**Background**

Walkers and holiday makers want aerial pictures from something that goes into a day bag. We need a foldable camera quadcopter drone for them, sold through electronics shops. We assemble battery-powered consumer goods on our own line, mostly with hand screwdrivers. Every different moving part costs us a feeder, a setting and a spare in stock.

**Goals**

- A stabilised 4K camera that tilts from level to straight down and holds the horizon through 25° of roll each way.
- 15 minutes of hovering on one charge, from a 7.4 V supply at about 58 W.
- Take-off mass of 400 g, battery included.
- 2.4 N from each rotor at full throttle, and total lift of at least twice the weight.
- Folded by hand without tools to 240 × 130 × 110 mm, propeller blades not counted.
- Battery changed by hand, without tools.
- Satellite position hold, and live video over 5 GHz.

**Constraints**

- 50,000 aircraft a year.
- Factory cost of at most 60 euros, tooling apart.
- A standard microSD card, 11 × 15 × 1 mm, goes in and out without opening the aircraft.
- It takes off from and lands on flat ground, and the camera must not touch the ground in any tilt.
- Dry weather, 0 to 40 °C.

---

**What hovering asks of rotors and battery**

1. *Loads.* My parts estimate is 452 g: body 127, battery 124, arms with stators 120, rotors and blades 56, gimbal and camera 25. That is 4.43 N, or 1.11 N per rotor in hover. The structure has to carry 2.4 N per rotor.

2. *Propellers of 165 mm.* At a figure of merit of 0.6, four of them need about 34 W at the shafts. With motors and controllers at 65 % and 4 W for electronics, that is close to 58 W. Propellers of 130 mm would raise shaft power by 165/130, to about 70 W in all, and 16.3 Wh would then last under 14 minutes.

3. *Direct-drive 1806 outrunners, 1,800 rpm per volt.* Full thrust takes about 27 W at 9,500 rpm, or 27 mN m, against a 30 mN m peak. Hovering takes about 12.5 mN m against 18 rated. A reducer would add mass and noise for torque that isn't needed.

4. *Two 2,200 mAh pouch cells.* They hold 2.2 Ah × 7.4 V = 16.3 Wh, and at 15 C they give 33 A against the 25 A of full throttle. The pack slides out toward the tail on rails, held by two sprung latches. A pack dropped in from above would take the main board's place.

**Four arms in the room of two**

5. *Front arms swing back 118° on upright pins; rear arms swing under 172° on level pins.* The front motors sit 37 mm higher than the rear ones, so folded arms lie one above the other beside the body. Four upright hinges at one level would put a 30 mm motor collar beside a 14 mm arm: 22 mm more on each side, about 155 mm wide, and over the limit. The price is an order of folding: each front leg sweeps through the place of the open rear arm, so the rear arms go first.

6. *Legs only in front.* The high front arms carry legs; the tail stands on two rubber pads. The gimbal drum then hangs 10 mm off the floor.

7. *One detent for all four hinges.* Pin, follower, spring and clip are the same everywhere, which serves both the cost aim and the assembly line. The cams differ, and the rear hinges add a shim and a liner. A ridge on the follower drops into a groove at each end of travel, but 4° before its bottom, so the spring keeps pressing the arm on its stop. At the rear, 172° plus twice 4° is 180°, so a single groove right across serves both ends.

8. *Detent torque.* The spring (1 mm wire, 7 mm mean diameter, two active coils) has about 12.8 N/mm and gives 28 N seated. The ridge bears at its ends, 5 mm from the axis, so on 40° flanks that is 0.12 N m before friction. In front, the 6° backward lean of the rotor gives 0.25 N × 118 mm = 0.03 N m toward folding, and peak motor torque adds another 0.03. The margin is about 2 before friction, which helps.

9. *A steel tie across the front pins.* Full thrust makes 2.4 N × 118 mm = 0.28 N m at each front hinge. Pins held only at the bottom would load their plastic seats with all of it. A 0.5 mm stainless strip holds the upper ends, 15 mm above the middle of the seats, so each end carries about 19 N.

10. *Rear stop.* Thrust lifts a rear arm against a lug on its mount: 2.4 N × 81 mm at 7.4 mm radius is 26 N. The detent carries none of this.

**Keeping the picture still**

11. *Two direct-drive gimbal motors, 14 mm across.* Geared servos would bring backlash into the picture. The pitch motor hangs off the roll axis: 4.5 g × 15 mm makes 0.67 mN m against 2 rated. I accept that rather than add a counterweight.

12. *Four silicone dampers* carry the bracket. The motors' plates are bedded in epoxy in the fork and camera shells, so no clearance is left there.

**A body built round the pack**

13. *One frame, one main board.* The frame's deck separates the battery below from a 42 × 87 mm board above, which carries flight control, speed controllers and supplies. Separate controllers in the arms would need four more boards; cost decides against them. GPS sits ahead of that board, away from the power wires. The 2 W video module lies in the belly over an aluminium spreader, above six air slots.

14. *Materials.* The body is ABS. Arms, hubs and blades are PA6-GF30, for stiffness. Carbon arms would be lighter, but they would screen the antennas in the front legs and cost more. The battery case is flame-retardant PC-ABS.

**Cables through the folds**

15. Three 1.2 mm phase wires serve each motor. In front they curl round the hinge barrel and rise through a slot in the arm's root. At the rear they pass through the hollow pin: three such wires need 2.6 mm, and the liner's 2.7 mm bore shrinks by about 0.1 mm in the pin, so nothing is left for tolerance or for their twist in folding. Thinner insulation or a wider bore is needed, and that fit is to be tested. The camera's and the pitch motor's leads pass through the roll motor's hollow shaft.

**Making**

- Shells, arms, blades, cams, followers and latches: injection moulded, which 50,000 a year pays for. It asks for walls of about 1.2 mm, draft of 0.7 to 1.2° on most faces, and 3.5° where mould halves shut on each other.
- Each arm is two shells, so that its hollow can be moulded.
- Hinge pins and pivot sleeve: turned. Tie, motor plates and spreader: stamped. Propeller rivets: cold headed. Springs: coiled. Feet: moulded in rubber. Foam and silicone pads: die cut. Circuit boards: FR4, etched and reflowed.
- Bought: motors, cells, modules, bearing, dampers, clips, screws.
- Thread-forming 1.7 mm screws go straight into plastic posts, without inserts.

**Assembly**

1. Screw the motors to the arms, lay the wires, close the arms, and load springs and followers.
2. Fit video module, flow camera and rear arms to the belly.
3. Close the camera round its module, the fork round the camera, and hang both from the bracket.
4. Fit gimbal and nose to the frame, then front pins, cams and arms, the tie and its clips.
5. Plug antennas and camera into the open belly, and screw it on.
6. Lower in the main board, fit the GPS and plug in the board's leads while the top is open.
7. Fit button and top shell, then the propellers.
8. Weld the battery case and slide the pack in.

For service, with the battery out, four screws from below free the top shell and give access to the plugs on top of the main board. The propellers come off with two screws each.

**Check against the brief**

- *400 g:* missed; 452 g estimated. The cells alone are 92 g, and smaller ones would cost flight time. Of the 247 g in body and arms, 58 g are stators and bought modules; the rest would have to lose over a quarter (52 of 189 g) from walls that are only about 1.2 mm thick, so I ask the buyer: would 452 g still do?
- *Lift:* 4 × 2.4 = 9.6 N is 2.2 times the weight. The motors' torque allows it only if the estimate of 27 mN m holds, against a peak of 30. Torque and thrust are to be tested; a shortfall would call for a stronger motor.
- *15 minutes:* to be tested. At 58 W it uses 89 % of the charge, which leaves little for age or wind; if an aged or cold pack falls short, the cells must grow, and the mass with them.
- *Folded size:* met, about 207 × 111 × 89 mm without blades, against 240 × 130 × 110.
- *Camera:* range met; 15° above level to straight down, and 30° of roll each way against the 25° asked. How steady the picture is remains to be tested.
- *Camera off the ground:* missed when it is set down hard. Standing still, it has 7 mm left looking straight down and 5.6 mm at the worst tilt, about 64° down. At full roll the fork's corner comes within about 1 mm of the floor, which the soft dampers can use up in a landing, so the gimbal should roll only in the air. Switched off, the pitch motor's weight rolls it all the same, so front legs and tail pads must grow by what the dampers give when it is set down hard by hand, which is to be measured; the folded height has 21 mm to spare.
- *Folding and battery without tools:* folding is met with the present hinge spring, which with friction lets go at about 0.2 N m, or 1.7 N at a front motor and 2.5 N at a rear one; it is to be tried again with the stiffer one. Each battery latch takes about 3.3 N, but the pull of the blade contacts is still to be measured. Propellers are first turned along the arms.
- *Card:* it fits the 12 × 1.8 mm slot, but ends just below the surface; taking it out with a fingernail is to be tested. If that fails, the slot needs a notch for the finger or the module a push-push socket.
- *Position hold, video, 0 to 40 °C:* to be tested. Nothing is sealed against rain.
- *60 euros:* not costed; parts and labour must be priced before release. The shared hinge parts, the single main board and the screws without inserts serve it.

Other weak spots are the detent's margin in front and the sharp roots of the screw posts, which a hard landing will find first and which need the 0.4 mm radius that the battery rails have. A front arm that folds in flight drops the aircraft on whoever is below, so the hinges need a stiffer spring; its force has to be worked out with gusts and hard turns included, and the arms will fold less easily. Left and right arms also need separate moulds.

I haven't yet put the stiffer spring, the taller legs and pads, the posts' radii or the room for the rear wires into the model that follows. It can't be released until all are in, parts and labour are priced and the buyer has agreed to the mass.

design.py (build123d, millimetres) builds the pieces and their assembly, and ends with product, the parts list, where each made piece names the folder of its shop programs. Its other words: bodies: what moves as one, the first standing still; joins: how the copies of a body hold; joints: a tree, each at 0 in the pose drawn; stops: copies that meet at the end of a range; followers: pushed along until they touch; springs: their two ends; cables: drawn only; order: each copy with the way it comes from, and how far; show: about six seconds of the product at work; yearly: how many are made in a year; spec: the ratings, loads, sizes and flows of such a product; drives: what moves each axis; tools: tool points with their payload; balances: it walks, flies, swims or balances. Part 1 of 4:

FILE: design.py
"""Folding GPS camera quadcopter. x points to its left, y to its tail; it stands on its front legs and two tail pads."""
import math
from functools import cache

from build123d import *


# Mouldings and their screws
WALL, DRAFT, PIN_DRAFT, GAP = 1.2, 1.2, 0.7, 0.2
INSIDE_R, RIB_R = 0.6, 0.4  # where walls meet inside, and at the roots of ribs
SHUT_OFF = 3.5  # the lean of an edge along which the halves of a mould shut on each other
PANEL_DEPTH, PANEL_BACKING = 0.6, 0.4
SCREW_D, SCREW_L, SHORT_SCREW_L = 1.7, 6, 5  # thread-forming
PILOT_D, PILOT_DEPTH, CLEAR_D, POST_D = 1.3, 5.3, 2, 3.8
TUBE_D, HEAD_BORE_D, HEAD_SEAT, SOCKET_DEPTH = 6, 3.6, 1.3, 0.8

# Levels of the body
BELLY_SEAM, WAIST, DECK, SHOULDER, EAVE = 29, 37.5, 50, 53.5, 62
DECK_TOP = DECK + WALL
NOSE_SEAM, DECK_FRONT, CHIN_TIP, BAY_WALL, BODY_END = -98, -94, -68, -57.5, 67
SHOULDER_END, EAVE_START = -14.5, -5
PROW_Y, PROW_SLOPE, PROW_LEAN, TAIL_LEDGE = 36, 0.76, 0.9, 36.7  # the V in which the battery's tail meets the body

# Top shell. Roof rows: y, height of the centre line, then three creases (x, z)
HOOD_ROWS = [(-99, 61.5, (14.4, 60.4), (20, 58.4), (42, 50.2)), (-74, 66.4, (17, 64.6), (23, 62), (42, 52.6)),
             (-55, 69, (19, 67), (26, 64.8), (42, 53.6)), (-38, 70.6, (20, 68.5), (29, 66.8), (42, 53.4))]
BACK_ROWS = [HOOD_ROWS[-1], (SHOULDER_END, 71.3, (12, 70.5), (17.5, 69.6), (42, 55.8)), (EAVE_START, 71.3, (11, 70.4), (13, 70.1), (42, 52.9)),
             (30, 69.4, (11, 68.6), (13, 68.1), (42, 55.4)), (56, 66.4, (11, 65.8), (13, 65.5), (42, 58.6))]
LID_PLAN = [(28.2, NOSE_SEAM), (37, -74), (39, -55), (39, SHOULDER_END), (24.3, EAVE_START), (24, 30), (22.6, 55)]
# The sunken panel of the hood: y, half width of its floor, height at its edge and at its centre
SUNK_ROWS = [(-99, 12.8, 60, 61), (-74, 15, 63.5, 65.2), (-43, 17.8, 66, 68.1), (-29.5, 9, 68, 68.9), (-27.6, 0.6, 69, 69.05)]
SUNK_FLARE, SUNK_RUN_OUT = 1.1, 1.3
BUTTON_Y, BUTTON_D, BUTTON_TOP, COLLAR_Z, BUTTON_TRAVEL, BUTTON_BEVEL = -17, 12, 70.8, 68.4, 0.25, 0.6
BUTTON_FLOAT = 0.6  # over its flange, so that the top shell never holds the switch down
LID_SCREWS = [(28, -72, 52), (11, 35, 57)]  # x, y and height of the joint

# Middle frame
SPINE_PLAN = [(21.3, DECK_FRONT), (21.8, BAY_WALL), (25, -31), (24.7, 30), (22.5, BODY_END)]  # at the waist
FLANK_LEAN, BELLY_LEAN = 1.8, 1.5
CHEEK_ROWS = [(NOSE_SEAM, 28.2, 26.2, 43), (-74, 37, 34, 37.6), (-55, 39, 37, 35), (-40, 39, 37.2, 34.5)]  # y, half width above and below, lower edge
POCKET_PLAN = [(17, -45), (24, -45), (45, -55.6), (45, -24.5), (17, -24.5)]
LUG_PLAN, LUG_UNDER = [(20.6, -45), (24, -45.6), (36.8, -52), (38.6, -48), (38.6, -17), (33, -11), (23.9, -9), (23.9, -24), (20.6, -27)], 34.5
BELLY_SCREWS = [(17, -51), (20.7, 38)]
CATCH_X, CATCH_Y = 18.4, 64.8  # the ribs behind which the battery's latches hook
RISER_X, RISER_Y, RISER = 20.1, 45, (9, 2.5)  # where the rear motors' plugs rise through the deck
BAY_POST = (21.8, 50.4)  # inner face at the ledge, and front
GUIDE, GUIDE_FLARE = (18.15, 1.5, 43), (27, 34, 1)  # the ribs that lead the battery: inner face, thickness and lower edge; where they open, and how far
SIDE_SLOT_AT, SIDE_SLOT, SIDE_SLOT_PITCH, HARNESS_SLOT = (21.1, -16), (9, 2.4), 19, (10.5, -53.5)  # in the deck, for air and leads

# Belly rows: y, half width at the seam, height of the chine, half width and height of the bottom
BELLY_ROWS = [(BAY_WALL, 21.6, 20.4, 14, 17.4), (-31, 24.8, 16.8, 16, 13.2), (30, 24.5, 10.8, 16, 6.4), (52, 23.2, 7.6, 16, 3), (BODY_END, 22.3, 7.6, 16, 3)]
DOOR_Y, DOOR_Z, CARD_Y, CARD_Z = (5, 31), (8, 26.5), 15.5, 21
CARD_SLOT, CARD_BEVEL = (12, 1.8), 0.6  # takes a microSD card, 11 x 1
BULGE_D, BULGE_Z = 6.4, 8.2  # the boss round each rear screw
RAILS, RAIL_RAMP = [(12, -23, -10.6), (5, 29, 55)], (8, 4)  # the battery lies on these: x and both ends; length and fall of their ramps
PAD_AT, PAD_H = (11, 59.5), 3
VENT_Y, VENT_PITCH, VENT_COUNT, VENT_SIZE = 8, 4, 6, (1.6, 26)

# Nose: outlines at its back and front, and the plans of its face at two heights
NOSE_BACK = [(26.2, 43), (28.2, SHOULDER), (28.1, 55.4), (20, 58.6), (14.5, 60.6), (0, 61.4)]
NOSE_FRONT_Y, NOSE_FRONT = -109, [(23.8, 44), (25.6, SHOULDER), (25.5, 54.8), (19, 57), (13.4, 58.9), (0, 59.6)]
NOSE_FACE = {41: [(0, -108.2), (14, -107.9), (30, -103.2)], 63: [(0, -103), (14, -103.3), (30, -97.6)]}
GRILLE_BARS, GRILLE_PITCH, GRILLE_BAR_W, GRILLE_W, GRILLE_Z, GRILLE_WALL = 7, 3.3, 1.9, 25.4, (45.6, 58.4), 2
LAMP_AT, LAMP_FRONT, LAMP_SEAT, LENS_D, LAMP_RING_D = (20.7, 49), -104.6, -99.8, 4, 5.6
LENS_FLAT = 0.45  # under a lens; it keeps the gate's scar off the bore
SCOOP, NOSE_PANEL = [(18, 45.4), (23.2, 45.4), (25.4, 54.4), (15, 57.6)], (13, 0.3)  # the hood's sunken panel runs on over the nose: half width and depth
NOSE_SCREW, NOSE_TAB = (15.2, -91), (4.4, 1.4)

# The hinge set of all four arms: greased, and it lets go at about 0.2 N m. Measured from under the pin's head
PIN_D, PIN_SHANK, PIN_SEAT, PIN_BORE, PIN_L, PIN_HEAD, PIN_CHAMFER, PIN_MOUTHS = 5, 4.96, 4.9, 3.2, 19.5, (8, 1), 0.4, (0.2, 0.6)
PIN_PLAY, CLIP_GROOVE_D, CLIP_GROOVE_W, CLIP_T, CLIP_D, SHIM = 0.1, 4, 0.75, 0.7, 9, (10, 0.5)  # DIN 6799 clip, DIN 988 shim
JOURNAL_D, BOSS_D, LEAD_IN, LINER = 5.04, 10.55, 0.3, (2.7, 0.6)  # the liner of a rear pin: its bore, and how far it stands out
HOLDER_T, CAM_D, CAM_T, CAM_KEY, GROOVE_DEPTH, RIDGE_H, RIDGE_TIP, RAMP = 4, 10.2, 3, (2.6, 1.6), 1, 1.2, 0.3, 40
FOLLOWER_T, FOLLOWER_KEY, PRELOAD_ANGLE = 2, (1.8, 4.2), 4
GATE_FLAT, FOLLOWER_GATE = 4.5, 45  # flats on cam and follower keep the gate's scar off the bore: from the axis, and the follower's angle from its ridge
BARREL_D, BARREL_BORE, BARREL_END, WEB_T = 13.2, 10.4, 17, WALL
HINGE_SPRING = dict(wire=1, outer=8, active_coils=2, free_length=8.5)
FOLLOWER_AT = HOLDER_T + CAM_T - GROOVE_DEPTH + RIDGE_H + 0.3
HINGE_SPRING_L = BARREL_END - WEB_T - FOLLOWER_AT - FOLLOWER_T
STOP_R, STOP_ARC = 8.15, 24  # the lug that stops a rear arm

# Motor seats, measured from the motor's mounting face
COLLAR_R, RIM_R, RIM_H, WELL_R, CUP_SEAM, SEAT_T = 15, 13.3, 2.3, 11.8, -4.5, 1.5
LEAD_SLOT = (-9.3, 3, 5)

# Front arm: u runs out along it, w toward the tail
FRONT_PIVOT, FRONT_ANGLE, FRONT_FOLD, PIVOT_W = (31, -35), -30, 118, 4.2
ROOT_R, ROOT_Z, ROOT_FLOOR = 9.6, (37.7, 53.2), 2
FRONT_SEAT = Pos(118, 0.5, 50.9) * Rot(-6, -1.6, 0)
# Rows: u, skew, shift of the room inside, height of the seam; then the section's corners (w, z) from the lower front one round
FRONT_ROWS = [(1, 0, 0, 50.6, [(-4.4, 37.8), (-5, 52.7), (-0.3, 53.1), (12, 53.1), (12.9, 52.1), (12.3, 37.8)]),
              (12, 0, 0, 50.6, [(-6, 37.8), (-6.5, 52.7), (-0.3, 53.1), (8.5, 53.1), (9.4, 52.1), (8.8, 37.8)]),
              (24, 0.65, 0.9, 50.6, [(-6, 37.8), (-6.5, 52.7), (-0.3, 53.1), (6.9, 53.1), (7.8, 52.1), (7.2, 37.8)]),
              (30.5, 0.65, 0.9, 54.2, [(-5.9, 37.8), (-6.5, 56.7), (0.2, 62), (6.8, 63.7), (7.8, 56.7), (7.1, 37.8)]),
              (86, 0, -0.3, 54.2, [(-6, 37.8), (-6.5, 54.5), (0, 63), (6.6, 65), (7.8, 54.5), (7.2, 37.8)]),
              (106, 0, -0.3, None, [(-7.4, 36.2), (-10.4, 47.8), (-6, 54), (7.6, 53), (10.6, 45.7), (7, 36.2)]),
              (114, 0, 0, None, [(-9, 36), (-13.6, 48.2), (-11, 53.2), (12, 51), (13.7, 45.4), (8, 36)])]
ARM_PANEL = [(27.5, 45.8), (31.5, 41), (73.5, 41.4), (75.5, 47.4), (37, 50.4)]
FRONT_ARM_SCREWS, ROOT_RIB = [(17, 0.6, 46), (42, 0.6, 53.4), (94, 0.6, 48.6)], (1.3, 47.2)
WIRE_SLOT_R, WIRE_SLOT_W, WIRE_SLOT_ARC, WIRE_GATE = 7.5, 1.6, (75, 126), 11  # in the root's top, under the top shell
TIE_Y, TIE_LEG, TIE_SCREW, SNUG_D = (-51, -43), 9.4, (24, -48), 1.8  # the strip that holds both pins' upper ends
OPEN_STOP, FOLDED_STOP = (11, 13.9, 52.4, -1.8), (20, 24, 42, 3.8)  # from u to u, height and depth of the pads on the frame
LEG_ROWS = [(-4, 0, 0, 15, 15), (-15, 0, 0.4, 12.8, 12), (-28, -0.4, 1.7, 10.2, 9.2), (-48.4, -1, 3.6, 6, 6.8)]  # height, centre and half axes
LEG_FLAT, LEG_CROTCH = -2.6, -14
WINDOW = [(-7.2, -11.4), (8, -11.4), (7.2, -29.4), (1.7, -36), (-4.6, -29.4)]
WINDOW_PROUD, LEG_LAMP, LEG_LAMP_RING, GATE_RELIEF = 0.3, (6, 0.8, -18.5), (7.2, 4.8), (2.4, 0.4)
FOOT_T, FOOT_PLUG = 1.8, (1, 3.2, 2.6)
ANTENNA_SIZE, ANTENNA_AT = (5, 18, 0.3), (2.6, -33)

# Rear arm: its hub is measured inward from the face of the round cap
CAP_AT, HUB_Z, HUB_ANGLE, REAR_ANGLE, REAR_FOLD, ARM_CROSSES = (41.5, 45), 22, -29, 26.7, 172, 12.7
HUB_R, HUB_L, CAP_D, CAP_T, WIRE_ROOM_D, HEAD_AT, COVER_FROM = 9.3, 13, 15.4, 1.2, 13.2, 6, 5.6
CAP_FLAT = 7.2  # under the cap's rim; it keeps the gate's scar off the rebate
REAR_SEAT = Pos(98, 0, 14.3) * Rot(3.1, 1.8, 0)
REAR_ROWS = [(-4, 0, 0, 15, [(-5, 12.7), (-6.6, 14.6), (-6.3, 23), (-2.5, 29.2), (4.6, 29.2), (6.1, 27), (6.5, 14.6), (5, 12.7)]),
             (64, 0, -0.3, 15, [(-5, 12.7), (-6.6, 14.6), (-6.3, 26.2), (-2.5, 29), (4.6, 29), (6.1, 27), (6.5, 14.6), (5, 12.7)]),
             (84, 0, -0.2, None, [(-6.6, 7.2), (-9.2, 9.3), (-9, 14.4), (-5.5, 19), (6.4, 19.2), (8.6, 15.4), (8.8, 10.3), (6.6, 7.6)]),
             (94, 0, 0, None, [(-9.6, 6), (-13.9, 8.8), (-13.6, 11.2), (-11.6, 15.8), (11, 17), (13.6, 12.6), (13.9, 10.3), (9.6, 6.4)])]
BOWL_R, BOWL_Z = 12, -9.5
REAR_ARM_SCREWS = [(22, 1.2, 19), (72, 1.6, 16)]
BLOCK_Z, BLOCK_L, BLOCK_TIP, BLOCK_FIN = (31.6, 36), (-7.6, 7.8), (7, 4.6), (3, 2.4)
MOUNT_TAB, MOUNT_SCREWS = (15, 1.8, 7, 36), (28, 33)
KEY_HALF, KEY_DEPTH, KEY_PLAY = 6.8, 3.6, 0.12

# 1806 outrunner
BELL_D, BELL_Z, BELL_BAND, BELL_CHAMFER, BASE_T = 23, (4.2, 18.5), 14.4, 1.6, 3
STATOR_D, STATOR_Z, TEETH, POLES, SHAFT_D, TUBE_OD = 18, (6, 12), 12, 14, 2, 7
MOTOR_BEARING, MOTOR_PCD, MOTOR_SCREW, MOTOR_SCREW_L = (5, 2.5), 12, 2, 4  # MR52ZZ; three M2 holes
SMALL_SCREW, SMALL_CLEAR, HUB_SCREW_R, HUB_SCREW_L, BELL_PILOT = 1.6, 1.8, 7.6, 4, (3.5, 0.7)

# Propeller, measured from the top of the bell
PROP_D, BLADE_PIVOT, HUB_PLAN, HUB_CORNER, HUB_T, HUB_RIM, HUB_PAD, ROOT_T, ROOT_W = 165, 8.7, (12.8, 10.4), 4.5, 1.3, (1, 0.8), 3, 3, 8
HUB_CAP, HUB_CAP_T, HUB_POST_D, HUB_RIB = (26, 9), 1.8, 4.4, (1.2, 8.4)
HUB_PIN_D, HUB_PIN_HEAD, RIVET_PLAY = 2.2, (2.9, 0.7), 0.12
RIVET_TAIL, RIVET_HOLLOW, RIVET_RIM, RIVET_SEAT = 1.7, (1.1, 0.5), (2.7, 0.35), 1.4  # the rim is rolled over in a recess under the hub
CAP_Z = HUB_PAD + ROOT_T + GAP
BLADE_L, ROOT_PAD_L = PROP_D / 2 - BLADE_PIVOT, 19
# Blade rows: distance from the pin, leading edge (y, z), trailing edge (y, z), thickness
BLADE_ROWS = [(5, (3.7, 0), (-3.7, 0), 2.6), (8.5, (4, 0.3), (-4.6, -0.7), 2.4), (12, (5.2, 0.7), (-7.5, -1.5), 2.1), (17, (6.8, 1.4), (-11.6, -4.5), 1.7), (20, (7, 1.4), (-12, -4.6), 1.6),
              (46, (6.1, 0.9), (-9, -3), 1.3), (BLADE_L - 1.6, (5.1, 0.4), (-5.6, -1.5), 1.05), (BLADE_L, (3.9, 0.2), (-4.8, -1.4), 1)]
BLADE_NOSE, BLADE_EDGE, BLADE_CAMBER, ROOT_BLEND = 0.2, 0.4, 0.04, (4.4, 11)  # the trailing edge closes over its last millimetre, so that it fills
BLADE_SWING = (128.5, 116.5)  # forward and back, until a blade meets the hub
PROP_ANGLES = {"front": 70.5, "rear": -67}  # from each arm

# Gimbal
PITCH_Y, GIMBAL_Z, PITCH_POSE, DRUM_R, GIMBAL_WALL = -94, 21, 7, 10.6, 1.1
CAMERA_X, FORK_X, FORK_ARM_X, FORK_BACK = 14.8, (15.1, 22.6), 22, (11.4, 23)
BEZEL, BEZEL_FACE, BEZEL_RIM, LENS_X, LENS_HOLE = (25, 13.6), 13.8, 0.9, 4.4, 7.4
GIMBAL_MOTOR_D, GIMBAL_MOTOR_L, GIMBAL_BORE, GIMBAL_HOLES, GIMBAL_SCREW_L = 14, 7, 3, 9, 3
PLATE, PLATE_T, PITCH_MOTOR_X, ROLL_MOTOR_Y = (17.4, 8), 1, 11.6, 21.8
SLEEVE_D, SLEEVE_BORE, SLEEVE_FLANGE, SLEEVE_L, SLEEVE_CHAMFER, PIVOT_BEARING, BEARING_X = 4.97, 3, (7.5, 1), 5.3, 0.3, (8, 2.5), 16  # MR85ZZ
PIVOT_BORE, LEAD_SLEEVE = 5, (3.04, 2.4, 8)
FORK_SCREW, FORK_JOINT, CAMERA_SCREWS = (16.2, 17.2), -3, [(-7.5, 5.6), (-2, -5.6)]
BRACKET_Z, BRACKET_PLAN, BRACKET_LEG = 43, [(12.5, -90), (15.5, -70), (15.5, -61.5)], (15, 1.8)
DAMPERS, DAMPER_D, DAMPER_NECK, DAMPER_HEAD = [(9, -86), (12, -66)], 6.4, 3.4, (4.6, 1.2)
CAMERA_BOARD, CAMERA_BOARD_X, CAMERA_EAR, MODULE_SCREWS = (13.2, 10, 0.8), 2.4, (-9.2, 2.5), [(-2.2, 2.2), (-7, -0.6)]
ROLL_RANGE, ROLL_RIB, ROLL_LUG_Z = 30, (8, 10, 3), (8, 12)  # the roll stops: x, height and reach of the fork's ribs, and the bracket's lugs

# Battery
PACK_X, PACK_FRONT, PACK_Z, PACK_SEAM, PACK_WALL, PACK_NOSE = 18, -24, (25.5, 49.7), 38, 1.1, (1.2, 3)  # the cells have 3 mm to swell into
TAIL_PLAN = [(0, PROW_Y), (22.9, PROW_Y + 22.9 * PROW_SLOPE), (21.6, 67.4), (17.6, 78.5), (11.5, 84), (0, 85.4)]
# Tail rows: y, height of the centre line, then two creases (x, z)
TAIL_ROWS = [(34, 70.4, (15, 68.6), (26, 60)), (56, 68.6, (16, 66.4), (26, 59.4)), (76, 65, (15, 63.4), (26, 56.4)), (87, 61.6, (12, 60.6), (26, 53))]
TAIL_GROOVES, TAIL_PITCH, TAIL_GROOVE, TAIL_RAMP = 6, 4.9, (2.6, 1.2), 7
PROW_EDGE = [(0, 68.8), (12, 66.7), (20, 64)]  # x and height of the top shell along the V, from which the ribs rise
LATCH_Y, LATCH_Z, LATCH_X, LATCH_TRAVEL = (69, 77.6), (28.3, 37.8), (4.5, 23.4), 2.2
FINGER_X, BARB_Y, BARB_X, BARB_H = (15, 16.7), (58.3, 64.4), 19.9, 5  # a ramp of 20 degrees
LATCH_SPRING, LATCH_SPRING_X = dict(wire=0.4, outer=4, active_coils=10, free_length=23), (0.7, 19)
CELL, CELL_FRONT, CELL_TAB_X, CELL_PAD = (33, 70, 9.5), -13, 10, (28, 8, 4)
PACK_BOARD, PACK_BOARD_Y = (32.6, 19.6, 1), -18
WELD_STEP, WELD_RIDGE = (0.5, 0.6), (0.34, 0.3)  # width and height of the tongues, and of the ridge on each that melts
SOCKET, BLADE_PITCH, CONTACT, FUNNEL, PLUG_L, PLUG_GAP, PLUG_FLANGE = (16, 7), 3.4, (0.6, 3.6, 4.6), 0.7, 7, 0.4, (1.4, 3)

# Boards and modules
BOARD_Z, BOARD_T = 54.5, 1
BOARD_Y, BOARD, BOARD_SCREWS = -13.5, (42, 87, BOARD_T), [(17.6, -53.6), (4.4, 24.6)]
MOTOR_PLUG_AT, MOTOR_PLUG_MOUTH, MOTOR_PITCH, MOTOR_PLUG_H = (13.7, 4.5), 13, 2, 2  # Molex Pico-Lock; front and rear plugs face away from that place
PLUGS = {"roll": (7, -53.4), "pitch": (-7, -53.4), "GPS": (0, -47.6), "gyro": (0, -41.6), "video": (14.6, -40.4), "flow": (-14.6, -40.4)}
LEG_LAMP_PLUG, NOSE_LAMP_PLUG, PLUG_PITCH, PLUG_H = (17, -22.4), (17, -47.6), 1, 4.3  # JST SH
PHASE_D, LAMP_WIRE_D, COAX_D, FINE_D, HARNESS_D = 1.2, 0.6, 0.8, 0.5, 0.6  # the phases are 22 AWG in FEP
BAROMETER_Y, BAROMETER_FOAM, BAROMETER_ROOM = 18, (9, 9, 2), 5.5
LAMP_BOARD, LAMP_PADS = (6.4, 8, 0.8), (1, -1.7)
GPS_AT, GPS_BOARD, GPS_PATCH, GPS_SCREW_X = -75, (31, 21, 0.8), (18, 4), 13
VIDEO_Y, VIDEO_Z, VIDEO_BOARD, VIDEO_SCREWS, SHIELD = 9, 19.4, (42, 36, 0.8), (15, 14.5), (22, 24, 1.8)
SPREADER, SPREADER_HOLE, THERMAL_PAD, PAD_SQUEEZE = (39, 38, 0.8), 4.2, (20, 22, 1), 0.2
SPREADER_Z = VIDEO_Z - SHIELD[2] - THERMAL_PAD[2] + PAD_SQUEEZE - SPREADER[2]
FLOW_Y, FLOW_Z, FLOW_BOARD, FLOW_SCREW_X, FLOW_LENS = -36, 21.5, (21, 12, 0.8), 8, (6, 6)
SWITCH_W, SWITCH_H, SWITCH_BODY_H, SWITCH_KNOB, SWITCH_SPAN, SWITCH_LEGS = 6, 4.3, 3.5, 3.5, 9, 4.5

ADD, CUT, KEEP = Mode.ADD, Mode.SUBTRACT, Mode.INTERSECT
UP = (Align.CENTER, Align.CENTER, Align.MIN)


def tan(degrees):
    return math.tan(math.radians(degrees))


def polar(r, degrees):
    return r * math.cos(math.radians(degrees)), r * math.sin(math.radians(degrees))


def both(half):
    """The whole of a plan that is given for x >= 0."""
    return [*half, *[(-x, y) for x, y in reversed(half) if x]]


def pairs(*places):
    return [(side * x, *rest) for x, *rest in places for side in (1, -1)]


def box_plan(x0, x1, y0, y1):
    return [(x0, y0), (x1, y0), (x1, y1), (x0, y1)]


def inset(points, by):
    """A polygon with each side moved inward."""
    ring = [Vector(p) for p in points]
    turn = math.copysign(1, sum(a.cross(b).Z for a, b in zip(ring, ring[1:] + ring[:1])))
    normals = [Vector(0, 0, turn).cross(b - a).normalized() for a, b in zip(ring, ring[1:] + ring[:1])]
    return [tuple(p + (m + n) * (by / (1 + m.dot(n))))[:2] for p, m, n in zip(ring, normals[-1:] + normals, normals)]


def outline(points, blend=0):
    """A closed wire through the points, its corners blended over that length, or each over its own."""
    ring = [Vector(p) for p in points]
    if not blend:
        return Wire.make_polygon(ring)
    blends = blend if isinstance(blend, list) else [blend] * len(ring)
    toward = lambda k, m: ring[k] + (ring[m] - ring[k]).normalized() * min(blends[k], 0.4 * (ring[m] - ring[k]).length)
    edges = []
    for k, corner in enumerate(ring):
        after = (k + 1) % len(ring)
        if blends[k]:
            edges += [Edge.make_bezier(toward(k, k - 1), corner, toward(k, after))]
        edges += [Edge.make_line(toward(k, after), toward(after, k))]
    return Wire(edges)


def lofted(sections, blend=0, ruled=True):
    return Solid.make_loft([outline(s, blend) for s in sections], ruled)


def drafted(plan, z0, z1, draft=DRAFT, blend=0, on=Plane.XY):
    """A prism with that plan at z0, which leans in toward z1."""
    ends = ((plan, z0), (inset(plan, abs(z1 - z0) * tan(draft)), z1))
    return lofted([[on.from_local_coords((*p, z)) for p in points] for points, z in ends], blend)


def block(x0, x1, y0, y1, z0, z1, draft=0, blend=0, on=Plane.XY):
    return drafted(box_plan(x0, x1, y0, y1), z0, z1, draft, blend, on)


def peg(x, y, root, tip, d, draft=PIN_DRAFT, on=Plane.XY):
    """A round boss or core pin, d across at its tip."""
    start = Plane(on.from_local_coords((x, y, root)), x_dir=on.x_dir, z_dir=on.z_dir * math.copysign(1, tip - root))
    length = abs(tip - root)
    return Solid.make_cone(d / 2 + length * tan(draft), d / 2, length, start) if draft else Solid.make_cylinder(d / 2, length, start)


def hole(x, y, z0, z1, d, on=Plane.XY):
    return peg(x, y, z0, z1, d, 0, on)


def turned(profile, on=Plane.XY):
    """The solid of revolution of a profile (r, z)."""
    face = Face(outline([on.from_local_coords((r, 0, z)) for r, z in profile]))
    return Solid.revolve(face, 360, Axis(on.origin, on.z_dir))


def mouth(z, way, d, on=Plane.XY, by=LEAD_IN):
    """The lead-in of a hole that runs that way from z."""
    return turned([(0, z), (d / 2 + by, z), (d / 2 - 0.1, z + way * (by + 0.1)), (0, z + way * (by + 0.1))], on)


def sector(r0, r1, start, end, z0, z1, on=Plane.XY):
    face = Face(outline([on.from_local_coords((*polar(r, start), z)) for r, z in ((r0, z0), (r1, z0), (r1, z1), (r0, z1))]))
    return Solid.revolve(face, end - start, Axis(on.origin, on.z_dir))


def along_x(profile, reach=60):
    """A profile (y, z) drawn right across the body."""
    return lofted([[(x, y, z) for y, z in profile] for x in (-reach, reach)])


def creases(solid, least=15):
    """The edges at which a solid's faces meet at more than that angle."""
    normals = {}
    for face in solid.faces():
        for edge in face.edges():
            normals.setdefault(edge, []).append(face.normal_at(edge @ 0.5))
    return ShapeList(edge for edge, sides in normals.items() if sides[0].get_angle(sides[-1]) > least)


def rounded(room):
    """A room with its edges rounded, so that the walls about it meet in a radius."""
    return room.fillet(INSIDE_R, creases(room))


def footed(floor, ribs, level):
    """A floor with ribs on its face at that level, and a radius round their roots."""
    whole = floor.fuse(*ribs)
    face = whole.faces().filter_by_position(Axis.Z, level - 0.01, level + 0.01).sort_by(SortBy.AREA)[-1]
    return whole.fillet(RIB_R, [edge for wire in face.inner_wires() for edge in wire.edges()])


def cove(points, across, up, r=INSIDE_R):
    """The radius in an inside corner that runs through these points; the two walls leave it in those directions."""
    a, b, sections = Vector(across) * (r + 0.2), Vector(up) * (r + 0.2), []
    for point in points:
        corner = Vector(point) - (a + b) / 20
        ring = [corner + b, corner + b - a / 2, corner - (a + b) / 2, corner + a - b / 2, corner + a]
        sections += [Wire([Edge.make_bezier(corner + a, corner, corner + b), *[Edge.make_line(p, q) for p, q in zip(ring, ring[1:])]])]
    return Solid.make_loft(sections, ruled=True)


def screw_tube(x, y, floor, joint):
    """The tube up which a screw's head goes, with a socket for the post on the other shell."""
    return peg(x, y, floor, joint + SOCKET_DEPTH, TUBE_D)


def screw_way(x, y, floor, joint, socket=True):
    ways = [peg(x, y, floor, joint - HEAD_SEAT, HEAD_BORE_D), hole(x, y, joint - HEAD_SEAT, joint, CLEAR_D)]
    return ways + [hole(x, y, joint, joint + SOCKET_DEPTH, POST_D + GAP)] * socket


def pilot(x, y, mouth, way=1, depth=PILOT_DEPTH, on=Plane.XY):
    return peg(x, y, mouth, mouth + way * depth, PILOT_D, on=on)


def other_hand(part):
    with BuildPart() as mirrored:
        add(part.mirror(Plane.XZ))
    return mirrored.part


FACING_TAIL = Plane((0, 0, 0), x_dir=(1, 0, 0), z_dir=(0, -1, 0))  # sketches read (x, z), and their height is -y
FACING_LEFT = Plane.YZ  # sketches read (y, z), and their height is x


# ---------------------------------------------------------------- body


def roof(rows, drop=0, ruled=True, blend=1.2):
    """All that lies under a faceted roof."""
    return lofted([[(x, y, z - drop) for x, z in both([(creases[-1][0], 20), *reversed(creases), (0, top)])] for y, top, *creases in rows], blend, ruled)


def sunken_panel(drop=0):
    """The room over the hood's sunken panel; with a drop, the panel's own underside."""
    flare, grow = 5, drop * 0.6
    sections = [[(x, y + grow * k / 4, z - drop) for x, z in both([(0, centre), (w + grow, edge), (w + grow + flare * SUNK_FLARE, edge + flare)])]
                for k, (y, w, edge, centre) in enumerate(SUNK_ROWS)]
    y, w, edge, centre = SUNK_ROWS[-1]
    run_out = [(x, y + grow + SUNK_RUN_OUT, z - drop + flare) for x, z in both([(0, centre), (w + grow, edge), (w + grow + 0.1, edge + 0.2)])]
    return lofted([*sections, run_out], [0, INSIDE_R, 0, 0, INSIDE_R] if not drop else 0)


def under_lid(lift=0):
    """All that lies under the seam between the top shell and the frame."""
    return along_x([(-140, -30), (120, -30), (120, EAVE + lift), (EAVE_START, EAVE + lift), (SHOULDER_END, SHOULDER + lift), (-140, SHOULDER + lift)], 80)


def behind_prow(z0, z1, draft=DRAFT):
    """The room that the battery's tail needs."""
    return drafted(both([(0, PROW_Y - 0.4), (40, PROW_Y - 0.4 + 40 * PROW_SLOPE), (40, 100)]), z0, z1, draft)


@cache
def lid_body(wall=0):
    plan = inset(both(LID_PLAN), wall)
    if wall:  # open toward the nose and the tail
        (x0, y0), (x1, y1) = LID_PLAN[:2]
        taper = (x1 - x0) / (y1 - y0)
        plan = [(x - math.copysign(3 * taper, x), y - 3) if y < -90 else (x, y + 3 * (y > 50)) for x, y in plan]
    with BuildPart() as body:
        add(roof(HOOD_ROWS, wall * 1.2, ruled=False))
        add(roof(BACK_ROWS, wall * 1.2))
        add(drafted(plan, SHOULDER - 0.5 - wall, 75, FLANK_LEAN), mode=KEEP)
        add(sunken_panel(wall * 1.05), mode=CUT)
    return body.part


def make_top_shell():
    with BuildPart() as shell:
        add(lid_body())
        add(under_lid(), mode=CUT)
        add(lid_body(WALL), mode=CUT)
        add(Pos(0, PROW_LEAN) * behind_prow(SHOULDER, 75, 0), mode=CUT)
        for x, y, joint in pairs(*LID_SCREWS):
            add(peg(x, y, 70, joint, POST_D) & roof(HOOD_ROWS if y < 0 else BACK_ROWS, WALL * 0.7))
            add(pilot(x, y, joint), mode=CUT)
        for side in (1, -1):  # tabs that line the eaves up with the flanks
            x0, x1 = sorted((side * 21.2, side * 22.4))
            add(block(x0, x1, 8, 18, 63.8, EAVE - 1.5, PIN_DRAFT))
        add(peg(0, BUTTON_Y, BUTTON_TOP - 0.7, COLLAR_Z, BUTTON_D + 2.8))
        r, sill = BUTTON_D / 2 + 0.25, BUTTON_TOP + 0.4 - BUTTON_BEVEL
        add(turned([(0, COLLAR_Z), (r, COLLAR_Z), (r, sill), (r + 2, sill + 2), (0, sill + 2)], Plane((0, BUTTON_Y, 0))), mode=CUT)
    return shell.part


def make_button():
    """Its stem stands on the switch; its flange stays under the top shell."""
    r, low, stem = BUTTON_D / 2, COLLAR_Z - BUTTON_FLOAT - BUTTON_TOP, BOARD_Z + BOARD_T + SWITCH_H - BUTTON_TOP
    with BuildPart() as button:
        add(turned([(0, 0), (r - 0.5, 0), (r - 0.05, -0.45), (r, low), (r + 1.2, low), (r + 1.2, low - 1), (r - 1, low - 1), (r - 1.1, -WALL), (1.85, -WALL), (1.7, stem), (0.75, stem), (0.6, -WALL), (0, -WALL)]))
    return button.part


@cache
def spine_body(wall=0, start=None, end=None, top=EAVE + 1):
    """The frame's long middle, widest at the waist."""
    half = [(x, start if k == 0 and start else end if k == len(SPINE_PLAN) - 1 and end else y) for k, (x, y) in enumerate(SPINE_PLAN)]
    plan = inset(both(half), wall)
    return lofted([[(*p, z) for p in inset(plan, abs(z - WAIST) * tan(lean))] for z, lean in ((BELLY_SEAM, BELLY_LEAN), (WAIST, 0), (top, FLANK_LEAN))])


def between(rows, y):
    """What rows of (value, y) give at that station."""
    (a, ya), (b, yb) = next(((a, b) for a, b in zip(rows, rows[1:]) if y <= b[1]), rows[-2:])
    return a + (b - a) * (y - ya) / (yb - ya)


def flank_plan(wall, y0, y1):
    """The spine's plan between two stations, that far inside its flanks."""
    return both([(between(SPINE_PLAN, y) - wall, y) for y in (y0, *[y for _, y in SPINE_PLAN[1:-1] if y0 + 2 < y < y1 - 2], y1)])


@cache
def cheek_body(wall=0):
    rows = [(NOSE_SEAM - 2, *CHEEK_ROWS[0][1:])] * bool(wall) + CHEEK_ROWS  # the room inside is open toward the nose
    reach = lambda top, low, z: top + (top - low) / (SHOULDER - z) * 2 * bool(wall)
    return lofted([[(x, y, z) for x, z in both([(low - wall - 1.2, z + wall), (low - wall + 0.2, z + wall * 0.7 + 1.4), (reach(top, low, z) - wall, SHOULDER + 2 * bool(wall))])] for y, top, low, z in rows])


def arm_pocket(side, wall=0):
    """The room in which a front arm swings; with a wall, the outside of that wall."""
    plan = [(side * x, y) for x, y in inset(POCKET_PLAN, -wall * 1.5)]
    return drafted(plan, WAIST - wall * 4, 70, PIN_DRAFT if wall else -PIN_DRAFT)


def arm_window(side):
    """Where an arm's pocket opens through the flank into the battery bay."""
    (inner, front), (_, back) = POCKET_PLAN[0], POCKET_PLAN[-1]
    return block(*sorted((side * (inner + 0.6), side * (FRONT_PIVOT[0] - 5))), front, back, WAIST, 70, -SHUT_OFF)


def cheek_cove(side):
    """Where a cheek's floor meets the spine."""
    floors = [(z + WALL, y) for y, _, _, z in CHEEK_ROWS]
    stations = [(y, between(floors, y)) for y in (DECK_FRONT, CHEEK_ROWS[1][0], BAY_WALL, CHEEK_ROWS[2][0], TIE_SCREW[1] - 1)]
    return cove([(side * (between(SPINE_PLAN, y) - abs(z - WAIST) * tan(FLANK_LEAN)), y, z) for y, z in stations], (side, 0, 0), (0, 0, 1))


def ahead_of_deck():
    """All that lies before the leaning front edge of the deck and its walls."""
    floor = CHEEK_ROWS[0][3] + WALL / 2
    edge = lambda z: (DECK_FRONT + 0.25 + (z - floor) * tan(SHUT_OFF), z)
    return along_x([edge(20), edge(60), (-120, 60), (-120, 20)])


def bay_mouth(z):
    """The inner corner (x, y) of the post in which a flank ends, beside the battery's tail."""
    x = BAY_POST[0] - (z - TAIL_LEDGE) * tan(SHUT_OFF)
    return x, PROW_Y - 0.4 + x * PROW_SLOPE - (z - TAIL_LEDGE) * tan(PIN_DRAFT) * math.hypot(1, PROW_SLOPE)


def bay_post(side):
    """Thickens the flank's end toward the deck."""
    x, front = BAY_POST
    return lofted([[(side * a, y, z) for a, y in box_plan(bay_mouth(z)[0], x + 0.8, front - (z - TAIL_LEDGE) * tan(PIN_DRAFT), front + 4)] for z in (TAIL_LEDGE - 3, DECK + 0.2)])


def front_hinge(side=1):
    """Under the head of a front arm's pin; x lies along the cam's key."""
    return handed(Pos(*FRONT_PIVOT, ROOT_Z[1] - BARREL_END) * Rot(0, 0, FRONT_ANGLE + FRONT_FOLD / 2 - 90), side)


def handed(place, side):
    """A place on the left side, or its twin on the right."""
    plane = Plane(place)
    flip = lambda v: Vector(side * v.X, v.Y, v.Z)
    return Plane(flip(plane.origin), x_dir=flip(plane.x_dir), z_dir=flip(plane.z_dir)).location


def cam_holder_cuts(on):
    """The hole into which the pin is pressed, and the slot for the cam's key."""
    width, depth = CAM_KEY
    return [hole(0, 0, -0.5, HOLDER_T, PIN_SEAT, on), block(-BOSS_D / 2 - 0.1, BOSS_D / 2 + 0.1, -width / 2 - 0.05, width / 2 + 0.05, HOLDER_T - depth - 0.1, HOLDER_T + 0.1, on=on)]


def front_stop(side, turn, corners, start, end, top, depth):
    """A pad on the frame against which a front arm's side comes to lie when it is folded that far."""
    def arm_side(u, z):
        ends = []
        for row_u, skew, _, _, section in FRONT_ROWS[1:3]:
            (w0, z0), (w1, z1) = (section[k] for k in corners)
            w = w0 + (w1 - w0) * (z - z0) / (z1 - z0)
            ends.append((row_u + skew * w, w))
        (ua, wa), (ub, wb) = ends
        return wa + (wb - wa) * (u - ua) / (ub - ua) + math.copysign(0.02, depth)
    arm, foot = Plane(Pos(*FRONT_PIVOT) * Rot(0, 0, FRONT_ANGLE + turn) * Pos(0, -PIVOT_W)), WAIST - 1
    plan = lambda z, lean: [(start + lean, arm_side(start + lean, z)), (end - lean, arm_side(end - lean, z)), (end - lean, arm_side(end, foot) + depth), (start + lean, arm_side(start, foot) + depth)]
    sections = [[arm.from_local_coords((*p, z)) for p in plan(z, (z - foot) * tan(PIN_DRAFT))] for z in (foot, top)]
    return lofted([[(side * p.X, p.Y, p.Z) for p in section] for section in sections])


def battery_guide(side):
    """Hangs from the deck, and leads the battery's nose on to the blades."""
    (x, thick, edge), (bend, end, flare) = GUIDE, GUIDE_FLARE
    plan = [(x + flare, end), (x, bend), (x, PACK_FRONT + 2), (x + thick, PACK_FRONT + 2), (x + thick, bend), (x + thick + flare, end)]
    return drafted([(side * a, b) for a, b in plan], DECK + 0.2, edge, PIN_DRAFT)


def plug_plan(front):
    """The battery plug from above: its flange keeps it in the frame's pocket."""
    half, back, (ear, thick) = SOCKET[0] / 2, PACK_FRONT - PLUG_L, PLUG_FLANGE
    return both([(half + ear, back), (half + ear, back + thick), (half, back + thick), (half, front)])


def plug_way():
    """The pocket down which the battery plug goes with the main board."""
    return drafted(inset(plug_plan(PACK_FRONT + CONTACT[2] + GAP), -0.08), PACK_SEAM - SOCKET[1] / 2, DECK_TOP + 0.1, -PIN_DRAFT)


def plug_window():
    """The leaning rebate between the pocket's jambs, through which the battery's socket comes."""
    plan = lambda z: box_plan(-SOCKET[0] / 2 - 1 + (z - DECK) * tan(PIN_DRAFT), SOCKET[0] / 2 + 1 - (z - DECK) * tan(PIN_DRAFT), PACK_FRONT - 0.1 + (z - DECK) * tan(SHUT_OFF), PACK_FRONT + CONTACT[2] + 2)
    return lofted([[(*p, z) for p in plan(z)] for z in (BELLY_SEAM, DECK)])


def make_middle_frame():
    with BuildPart() as cheeks:
        add(cheek_body())
        add(cheek_body(WALL).cut(arm_pocket(1, WALL), arm_pocket(-1, WALL)), mode=CUT)
        add(block(-50, 50, POCKET_PLAN[0][1] + 0.8, 0, 20, 70, -PIN_DRAFT), mode=CUT)
    with BuildPart() as frame:
        add(spine_body())
        add(under_lid(), mode=KEEP)
        add(block(-40, 40, -100, -23, DECK_TOP, 70), mode=CUT)
        add(along_x([(-100, 20), (CHIN_TIP + 1.5, 20), (CHIN_TIP - 1.5, 37.6), (-74, 38.2), (-100, 44)]), mode=CUT)
        add([cheek_cove(1), cheek_cove(-1)])
        add(ahead_of_deck(), mode=CUT)
        add(cheeks.part)
        add(rounded(drafted(flank_plan(WALL + 0.15, -101, BAY_WALL), BELLY_SEAM - 1, DECK, PIN_DRAFT)), mode=CUT)  # gimbal bay
        add(rounded(drafted(flank_plan(WALL + 0.25, BAY_WALL + WALL + 0.2, 70), BELLY_SEAM - 1, DECK, PIN_DRAFT)), mode=CUT)  # battery bay
        add(rounded(drafted(flank_plan(WALL + 1.1, -26, 70), DECK_TOP, 70, -PIN_DRAFT)), mode=CUT)  # room for the main board
        reach = SOCKET[0] / 2 + PLUG_FLANGE[0] + 1.6
        pocket = block(-reach, reach, PACK_FRONT - PLUG_L - 1.6, PACK_FRONT, DECK + 0.2, PACK_SEAM - SOCKET[1] / 2, PIN_DRAFT, INSIDE_R)  # its jambs stop the battery
        add(footed(block(-21.5, 21.5, -34, 35, DECK, DECK + WALL / 2), [battery_guide(1), battery_guide(-1), pocket], DECK))
        add([plug_way(), plug_window()], mode=CUT)
        add([bay_post(1), bay_post(-1)])
        add(behind_prow(TAIL_LEDGE, 70, -PIN_DRAFT), mode=CUT)
        for side in (1, -1):
            hinge = Plane(front_hinge(side))
            x, y = side * FRONT_PIVOT[0], FRONT_PIVOT[1]
            add([arm_pocket(side), arm_window(side)], mode=CUT)
            add(drafted([(side * a, b) for a, b in LUG_PLAN], WAIST, LUG_UNDER, 8))
            add(peg(x, y, WAIST, LUG_UNDER, 2 * ROOT_R, 8))
            r = BOSS_D / 2
            add(turned([(0, 1), (r, 1), (r - 0.03, HOLDER_T - LEAD_IN), (CAM_D / 2 - 0.1, HOLDER_T), (0, HOLDER_T)], hinge))
            add([*cam_holder_cuts(hinge), mouth(0, 1, PIN_SEAT, hinge), hole(0, 0, -3, 0, PIN_HEAD[0] + 0.4, hinge)], mode=CUT)
            add([front_stop(side, 0, (0, 1), *OPEN_STOP), front_stop(side, FRONT_FOLD, (5, 4), *FOLDED_STOP)])
            x0, x1 = sorted((side * CATCH_X, side * 21.8))
            add(block(x0, x1, CATCH_Y, BODY_END - 0.3, TAIL_LEDGE, BELLY_SEAM, PIN_DRAFT))
        for x, y, joint in pairs(*LID_SCREWS):
            in_cheek = joint < SHOULDER
            add(screw_tube(x, y, 35, joint) & cheek_body(WALL / 2) if in_cheek else screw_tube(x, y, DECK + 0.2, joint))
            add(screw_way(x, y, 35 if in_cheek else DECK - 1, joint), mode=CUT)
        for x, y in pairs(*BELLY_SCREWS):
            add(peg(x, y, DECK + 0.2, BELLY_SEAM, POST_D))
            add(block(*sorted((x, x * 1.4)), y - POST_D / 2, y + POST_D / 2, DECK + 0.2, BELLY_SEAM, DRAFT) & spine_body(WALL / 2))
            add(pilot(x, y, BELLY_SEAM), mode=CUT)
        for x, y in pairs(*BOARD_SCREWS, (GPS_SCREW_X, GPS_AT)):
            add(peg(x, y, DECK + 0.2, BOARD_Z, POST_D))
            add(pilot(x, y, BOARD_Z, -1), mode=CUT)
        add(peg(0, BUTTON_Y, DECK + 0.2, BOARD_Z, 2))  # backs the board under the switch
        for x, y in pairs(NOSE_SCREW):
            add(peg(x, y, DECK + 0.2, DECK - 3, POST_D))
            add(pilot(x, y, DECK_TOP, -1), mode=CUT)
        reach = FRONT_PIVOT[0] + TIE_LEG / 2 + 0.3
        add(block(-reach, reach, TIE_Y[0] - 0.3, TIE_Y[1] + 1, ROOT_Z[1], SHOULDER + 1), mode=CUT)  # the hinges' tie lies on the pockets' walls
        for x, y in pairs(TIE_SCREW):
            add(block(x - 2.2, x + 2.2, y - 2.2, y + 2.2, LUG_UNDER + 1, ROOT_Z[1], PIN_DRAFT, 0.8))
            add(pilot(x, y, ROOT_Z[1], -1), mode=CUT)
        add(block(1.9 - TIE_SCREW[0], TIE_SCREW[0] - 1.9, *TIE_Y, DECK_TOP, 70, -PIN_DRAFT), mode=CUT)  # between its bosses the tie spans free
        with BuildSketch(Plane.XY.offset(DECK - INSIDE_R)):  # holes for the dampers, the wires and the cooling air
            with Locations(*pairs(*DAMPERS)):
                Circle(DAMPER_NECK / 2)
            with Locations((0, -61)):
                SlotOverall(11, 4)
            with Locations(*pairs(HARNESS_SLOT)):
                SlotOverall(7, 3.6)
            with Locations(*pairs((RISER_X, RISER_Y))):
                SlotOverall(*RISER, rotation=90)
            with Locations(*pairs((8, -42))):
                SlotOverall(11, 6, rotation=90)
            with Locations(*pairs(*[(SIDE_SLOT_AT[0], SIDE_SLOT_AT[1] + k * SIDE_SLOT_PITCH) for k in range(3)])):
                SlotOverall(*SIDE_SLOT, rotation=90)
        extrude(amount=WALL + 2 * INSIDE_R, mode=CUT)
        add(block(-3, 3, BAY_WALL - 1, BAY_WALL + 3, BELLY_SEAM - 1, BELLY_SEAM + 4, 3), mode=CUT)  # for the camera's lead
    return frame.part


@cache
def belly_body(wall=0):
    sections = []
    for k, (y, top, chine, bottom, z) in enumerate(BELLY_ROWS):
        rise = BELLY_SEAM + 2 * bool(wall)
        side = lambda height: top + (height - BELLY_SEAM) * tan(BELLY_LEAN)
        points = inset(both([(bottom, z), (side(chine), chine), (side(rise + wall), rise + wall)]), wall)
        way = {0: 1, len(BELLY_ROWS) - 1: -1}.get(k, 0)
        sections.append([(x, y + way * (wall + (BELLY_SEAM - z) * tan(BELLY_LEAN)), z) for x, z in points])
    return lofted(sections, WALL if wall == WALL else 0)


def rear_hub(side=1):
    """On the face of the round cap: x up, y toward the tail on the left and toward the nose on the right, z inward along the hinge."""
    return handed(Plane((*CAP_AT, HUB_Z), x_dir=(0, 0, 1), z_dir=(*polar(-1, HUB_ANGLE), 0)).location, side)


def mount_screws():
    return [tuple(Plane(rear_hub(side)).from_local_coords((0, 0, t)))[:2] for side in (1, -1) for t in MOUNT_SCREWS]


def video_screws():
    return [(x, VIDEO_Y + way * y) for x, y in pairs(VIDEO_SCREWS) for way in (1, -1)]


def door_recess(reach=30):
    """The sunken door on the left flank, and the card slot in it."""
    face = Plane((BELLY_ROWS[2][1] + 0.07, 0, BELLY_SEAM), x_dir=(0, 1, 0), z_dir=(1, 0, -tan(BELLY_LEAN)))
    (width, height), z = CARD_SLOT, CARD_Z - BELLY_SEAM
    slot = lambda grow: box_plan(CARD_Y - width / 2 - grow, CARD_Y + width / 2 + grow, z - height / 2 - grow, z + height / 2 + grow)
    steps = ((-2.2, 0), (-PANEL_DEPTH - CARD_BEVEL, 0.02), (0.1 - PANEL_DEPTH, CARD_BEVEL + 0.1))
    return [block(*DOOR_Y, *[h - BELLY_SEAM for h in DOOR_Z], -PANEL_DEPTH, reach, -1, 2, face),
            lofted([[face.from_local_coords((*p, depth)) for p in slot(grow)] for depth, grow in steps], 1.2)]


def belly_rib(x, half, start, end, top):
    """Runs along the belly's floor, with a radius at both sides of its root."""
    floors = [(z + WALL, y) for y, *_, z in BELLY_ROWS]
    stations = [(y, between(floors, y)) for y in (start + 0.3, *[y for _, y in floors if start + 2 < y < end - 2], end - 0.3)]
    roots = [cove([(x + way * (half - (z - 2) * tan(PIN_DRAFT)), y, z) for y, z in stations], (way, 0, 0), (0, 0, 1), RIB_R) for way in (1, -1)]
    return block(x - half, x + half, start, end, 2, top, PIN_DRAFT).fuse(*roots)


def battery_rail(x, start, end):
    """Its ramp lifts the battery's nose if that droops."""
    (length, fall), top = RAIL_RAMP, PACK_Z[0] - GAP
    return belly_rib(x, 0.85, start, end, top) - along_x([(end - length, top + 1), (end - length, top), (end, top - fall), (end, top + 1)])


def mount_key(play=0, on=Plane.XY):
    """The square key that takes a rear arm's torque into the belly; with play, its notch. Built on rear_hub()."""
    low, sections = MOUNT_TAB[0] - HUB_Z, []
    for t in (HUB_L + 1, 31):
        less = (t - HUB_L - 1) * tan(PIN_DRAFT)
        side = lambda up: KEY_HALF + play - less + up * tan(SHUT_OFF)
        floor, knee, top = (low, low + 1.3, 9) if play else (low + 0.3 + less, low + 1.6 + less, BELLY_SEAM - HUB_Z - GAP - less)
        half = [(4 + 2 * play - less, floor), (side(knee), knee), (side(top), top)]
        sections.append([on.from_local_coords((up, across, t)) for across, up in both(half)])
    return lofted(sections)


def key_jambs(side):
    """Ribs that line both sides of a key's notch."""
    hub = Plane(rear_hub(side))
    plan = lambda near, far, reach: [tuple(hub.from_local_coords((0, side * across, t)))[:2] for across, t in box_plan(near, far, 10, reach)]
    return [drafted(plan(*sizes), 2, BELLY_SEAM, PIN_DRAFT) for sizes in ((-KEY_HALF - 2.3, 0.9 - KEY_HALF, 21.4), (KEY_HALF - 1, KEY_HALF + 5, 29.4))]

def belly_notches():
    """For the rear mounts and the battery."""
    return [*[mount_key(KEY_PLAY, Plane(rear_hub(side))) for side in (1, -1)], block(-CATCH_X, CATCH_X, BODY_END - 4, BODY_END + 2, PACK_Z[0] - GAP, 31, -3)]


def make_belly():
    floor, rail = belly_body(WALL / 2), PACK_Z[0] - GAP
    with BuildPart() as belly:
        add(belly_body())
        r = BULGE_D / 2
        for x, y in pairs(BELLY_SCREWS[1]):
            add(turned([(0, BULGE_Z), (r - 0.7, BULGE_Z), (r - 0.25, BULGE_Z + 0.6), (r, BELLY_SEAM), (0, BELLY_SEAM)], Plane((x, y, 0))))
        add(rounded(belly_body(WALL)), mode=CUT)
        add(block(22.6, 24, DOOR_Y[0] - 1, DOOR_Y[1] + 1, 10.5, DOOR_Z[1] + 1, PIN_DRAFT) & floor)
        for side in (1, -1):  # the chin runs on beside the gimbal
            fin = [[(side * x, y, z) for x, y in box_plan(outer - thick, outer, tip, BAY_WALL + 1)] for z, outer, thick, tip in ((BELLY_SEAM, 21.5, 1.4, CHIN_TIP), (22.6, 21.35, 1.15, CHIN_TIP + 2), (20.8, 21.3, 1.05, BAY_WALL - 1))]
            add(lofted(fin))
        inside = [peg(x, y, 2, VIDEO_Z, POST_D) for x, y in video_screws()]
        inside += [peg(x, y, 2, FLOW_Z, POST_D) for x, y in pairs((FLOW_SCREW_X, FLOW_Y))]
        inside += [peg(x, y, 2, MOUNT_TAB[0], POST_D) for x, y in mount_screws()]
        inside += [belly_rib(x, 0.7, VIDEO_Y - 14, VIDEO_Y + 14, SPREADER_Z) for x, _ in pairs(VIDEO_SCREWS)]
        inside += [battery_rail(*sizes) for sizes in pairs(*RAILS)]
        for feature in [*inside, *key_jambs(1), *key_jambs(-1)]:
            add(feature & floor)
        for x, y in pairs(*BELLY_SCREWS):
            add(peg(x, y, 2, BELLY_SEAM, TUBE_D - 0.2) & floor)
            add(screw_way(x, y, 0, BELLY_SEAM, socket=False), mode=CUT)
        add([pilot(x, y, VIDEO_Z, -1) for x, y in video_screws()], mode=CUT)
        add([pilot(x, y, FLOW_Z, -1, 4.8) for x, y in pairs((FLOW_SCREW_X, FLOW_Y))], mode=CUT)
        add([pilot(x, y, MOUNT_TAB[0], -1) for x, y in mount_screws()], mode=CUT)
        add([*belly_notches(), *door_recess(), block(-PACK_X - GAP, PACK_X + GAP, 30, 45, rail, 31)], mode=CUT)
        with BuildSketch():
            with Locations((0, VENT_Y)), GridLocations(VENT_PITCH, 0, VENT_COUNT, 1):
                SlotOverall(VENT_SIZE[1], VENT_SIZE[0], rotation=90)
            with Locations((0, FLOW_Y)):
                Circle(FLOW_LENS[0] / 2 + 0.4)
            with Locations(*pairs(LID_SCREWS[1][:2])):  # lets a driver reach the top shell's rear screws
                Circle(2.5)
        extrude(amount=18, mode=CUT)
    return belly.part


@cache
def nose_body(wall=0, face=0):
    """The nose's outline, behind its raked face."""
    with BuildPart() as body:
        add(lofted([[(x, y, z) for x, z in inset(both(half), wall)] for y, half in ((NOSE_SEAM + bool(wall), NOSE_BACK), (NOSE_FRONT_Y, NOSE_FRONT))], 0.7))
        add(lofted([[(x, y + face, z) for x, y in both([*half, (30, -90)])] for z, half in NOSE_FACE.items()]), mode=KEEP)
    return body.part


def nose_face(x, z):
    """The y of the nose's raked face."""
    depths = []
    for half in NOSE_FACE.values():
        (xa, ya), (xb, yb) = half[:2] if abs(x) < half[1][0] else half[1:]
        depths += [ya + (yb - ya) * (abs(x) - xa) / (xb - xa)]
    low, high = NOSE_FACE
    return depths[0] + (depths[1] - depths[0]) * (z - low) / (high - low)


def grille_bar(x):
    """Round in front; its upper end curls back into the frame."""
    half, (low, high) = GRILLE_BAR_W / 2, GRILLE_Z
    high -= abs(x) * 0.04
    sections = []
    for z, sunk in ((low - 0.4, 0.15), (high - 1.2, 0.15), (high - 0.4, 0.5), (high + 0.2, 1.1)):
        front, back = nose_face(x, z) + sunk, nose_face(x, z) + GRILLE_WALL - 0.05
        left, right, near, far = (Vector(x + side * w, y, z) for w, y in ((half, back), (half - 0.03, front + 0.6)) for side in (1, -1))
        sections += [Wire([Edge.make_line(left, near), Edge.make_three_point_arc(near, (x, front, z), far), Edge.make_line(far, right), Edge.make_line(right, left)])]
    return Solid.make_loft(sections, ruled=True)


def make_nose():
    (low, high), half, (panel, depth) = GRILLE_Z, GRILLE_W / 2, NOSE_PANEL
    with BuildPart() as nose:
        add(nose_body())
        add(nose_body(WALL, GRILLE_WALL) & block(-14.6, 14.6, 30, 70, 96, 110, DRAFT, on=FACING_TAIL), mode=CUT)
        add(nose_body(WALL, WALL + 0.2) & block(-30, 30, LAMP_SEAT, -90, 30, 70), mode=CUT)
        add(drafted(both([(half, low), (half, high - half * 0.04), (0, high)]), 101.4, 110, -PIN_DRAFT, 0.6, FACING_TAIL), mode=CUT)
        add([grille_bar((k - (GRILLE_BARS - 1) / 2) * GRILLE_PITCH) for k in range(GRILLE_BARS)])
        ends = [(y, crown, crown - (crown - z) * panel / x) for y, (*_, (x, z), (_, crown)) in ((NOSE_SEAM, NOSE_BACK), (NOSE_FRONT_Y, NOSE_FRONT))]
        add(lofted([[(x, y, z - depth) for x, z in both([(0, crown), (panel, edge), (panel + 2, edge + 2)])] for y, crown, edge in ends]), mode=CUT)
        for side in (1, -1):
            x, y = side * NOSE_SCREW[0], NOSE_SCREW[1]
            add(block(x - NOSE_TAB[0] / 2, x + NOSE_TAB[0] / 2, DECK_TOP - 0.13, DECK_TOP + NOSE_TAB[1] + 0.15, 104.2, -y - 2.6, PIN_DRAFT, on=FACING_TAIL))
            add(hole(x, y, DECK, SHOULDER, CLEAR_D), mode=CUT)
            x, z = side * LAMP_AT[0], LAMP_AT[1]
            rake = lambda a, b, back: nose_face(a, z) + nose_face(x, b) - nose_face(x, z) + back
            rim = [(side * a, rake(a, b, -0.3), b) for a, b in SCOOP]
            throat = [(x + side * a, rake(LAMP_AT[0] + a, z + b, 1.6), z + b) for a, b in box_plan(-1.6, 1.4, -2, 1.8)]
            add(lofted([rim, throat], 0.8), mode=CUT)
            add(peg(x, z, -LAMP_SEAT + 0.5, -LAMP_FRONT, LAMP_RING_D, 3, FACING_TAIL))
            add(peg(x, z, 110, -LAMP_SEAT - 1, LENS_D + 0.06, on=FACING_TAIL), mode=CUT)
    return nose.part


def make_nose_lens():
    with BuildPart() as lens:
        Cylinder(LENS_D / 2, 3, align=UP)
        fillet(lens.edges().group_by(Axis.Z)[-1], 0.9)
        add(block(-LENS_D, LENS_D, -LENS_D, LENS_FLAT - LENS_D / 2, 0, LENS_D), mode=CUT)
    return lens.part


# ---------------------------------------------------------------- arms


def arm_loft(rows, wall=0):
    """The room inside has a radius in all its corners but the two along the seam."""
    inside = [INSIDE_R, 0, *[INSIDE_R] * (len(rows[0][-1]) - 4), 0, INSIDE_R]
    return lofted([[(u + skew * w + shift * wall / WALL, w, z) for w, z in inset(corners, wall)] for u, skew, shift, _, corners in rows], {0: 0.6, WALL: inside}.get(wall, 0))


def under_seam(rows, seat, lift=0, reach=45):
    """All that lies under the seam between an arm's two shells; round the motor the seam is square to its axis."""
    cup = Plane(seat).offset(CUP_SEAM)
    on_cup = lambda u, w: cup.origin.Z - ((u - cup.origin.X) * cup.z_dir.X + (w - cup.origin.Y) * cup.z_dir.Y) / cup.z_dir.Z
    stations = [(-40, 0, rows[0][3]), *[(u, skew, z) for u, skew, _, z, _ in rows[1:-1]], (170, 0, None)]
    stations = [s for k, s in enumerate(stations) if not 0 < k < len(stations) - 1 or not stations[k - 1][2] == s[2] == stations[k + 1][2]]
    return lofted([[(u + skew * w, w, h if h else (z or on_cup(u, w)) + lift) for w, h in ((-reach, -40), (reach, -40), (reach, 0), (-reach, 0))] for u, skew, z in stations])


def collar(seat, wall=0):
    """The cone round a motor's foot."""
    top = -SEAT_T * wall / WALL if wall else RIM_H
    r = COLLAR_R - wall
    cone = turned([(0, CUP_SEAM + 0.5), (r, CUP_SEAM + 0.5), (r - (COLLAR_R - RIM_R) * (top - CUP_SEAM) / (RIM_H - CUP_SEAM), top), (0, top)], Plane(seat))
    return cone.fillet(INSIDE_R, creases(cone).sort_by(Axis.Z)[-1:]) if wall == WALL else cone


def motor_well(seat, wall=0):
    well = turned([(0, -SEAT_T * wall / WALL), (WELL_R + wall - 0.2 * wall, -SEAT_T * wall / WALL), (WELL_R + wall + 2, 12), (0, 12)], Plane(seat))
    return well if wall else well.fillet(RIB_R, creases(well))
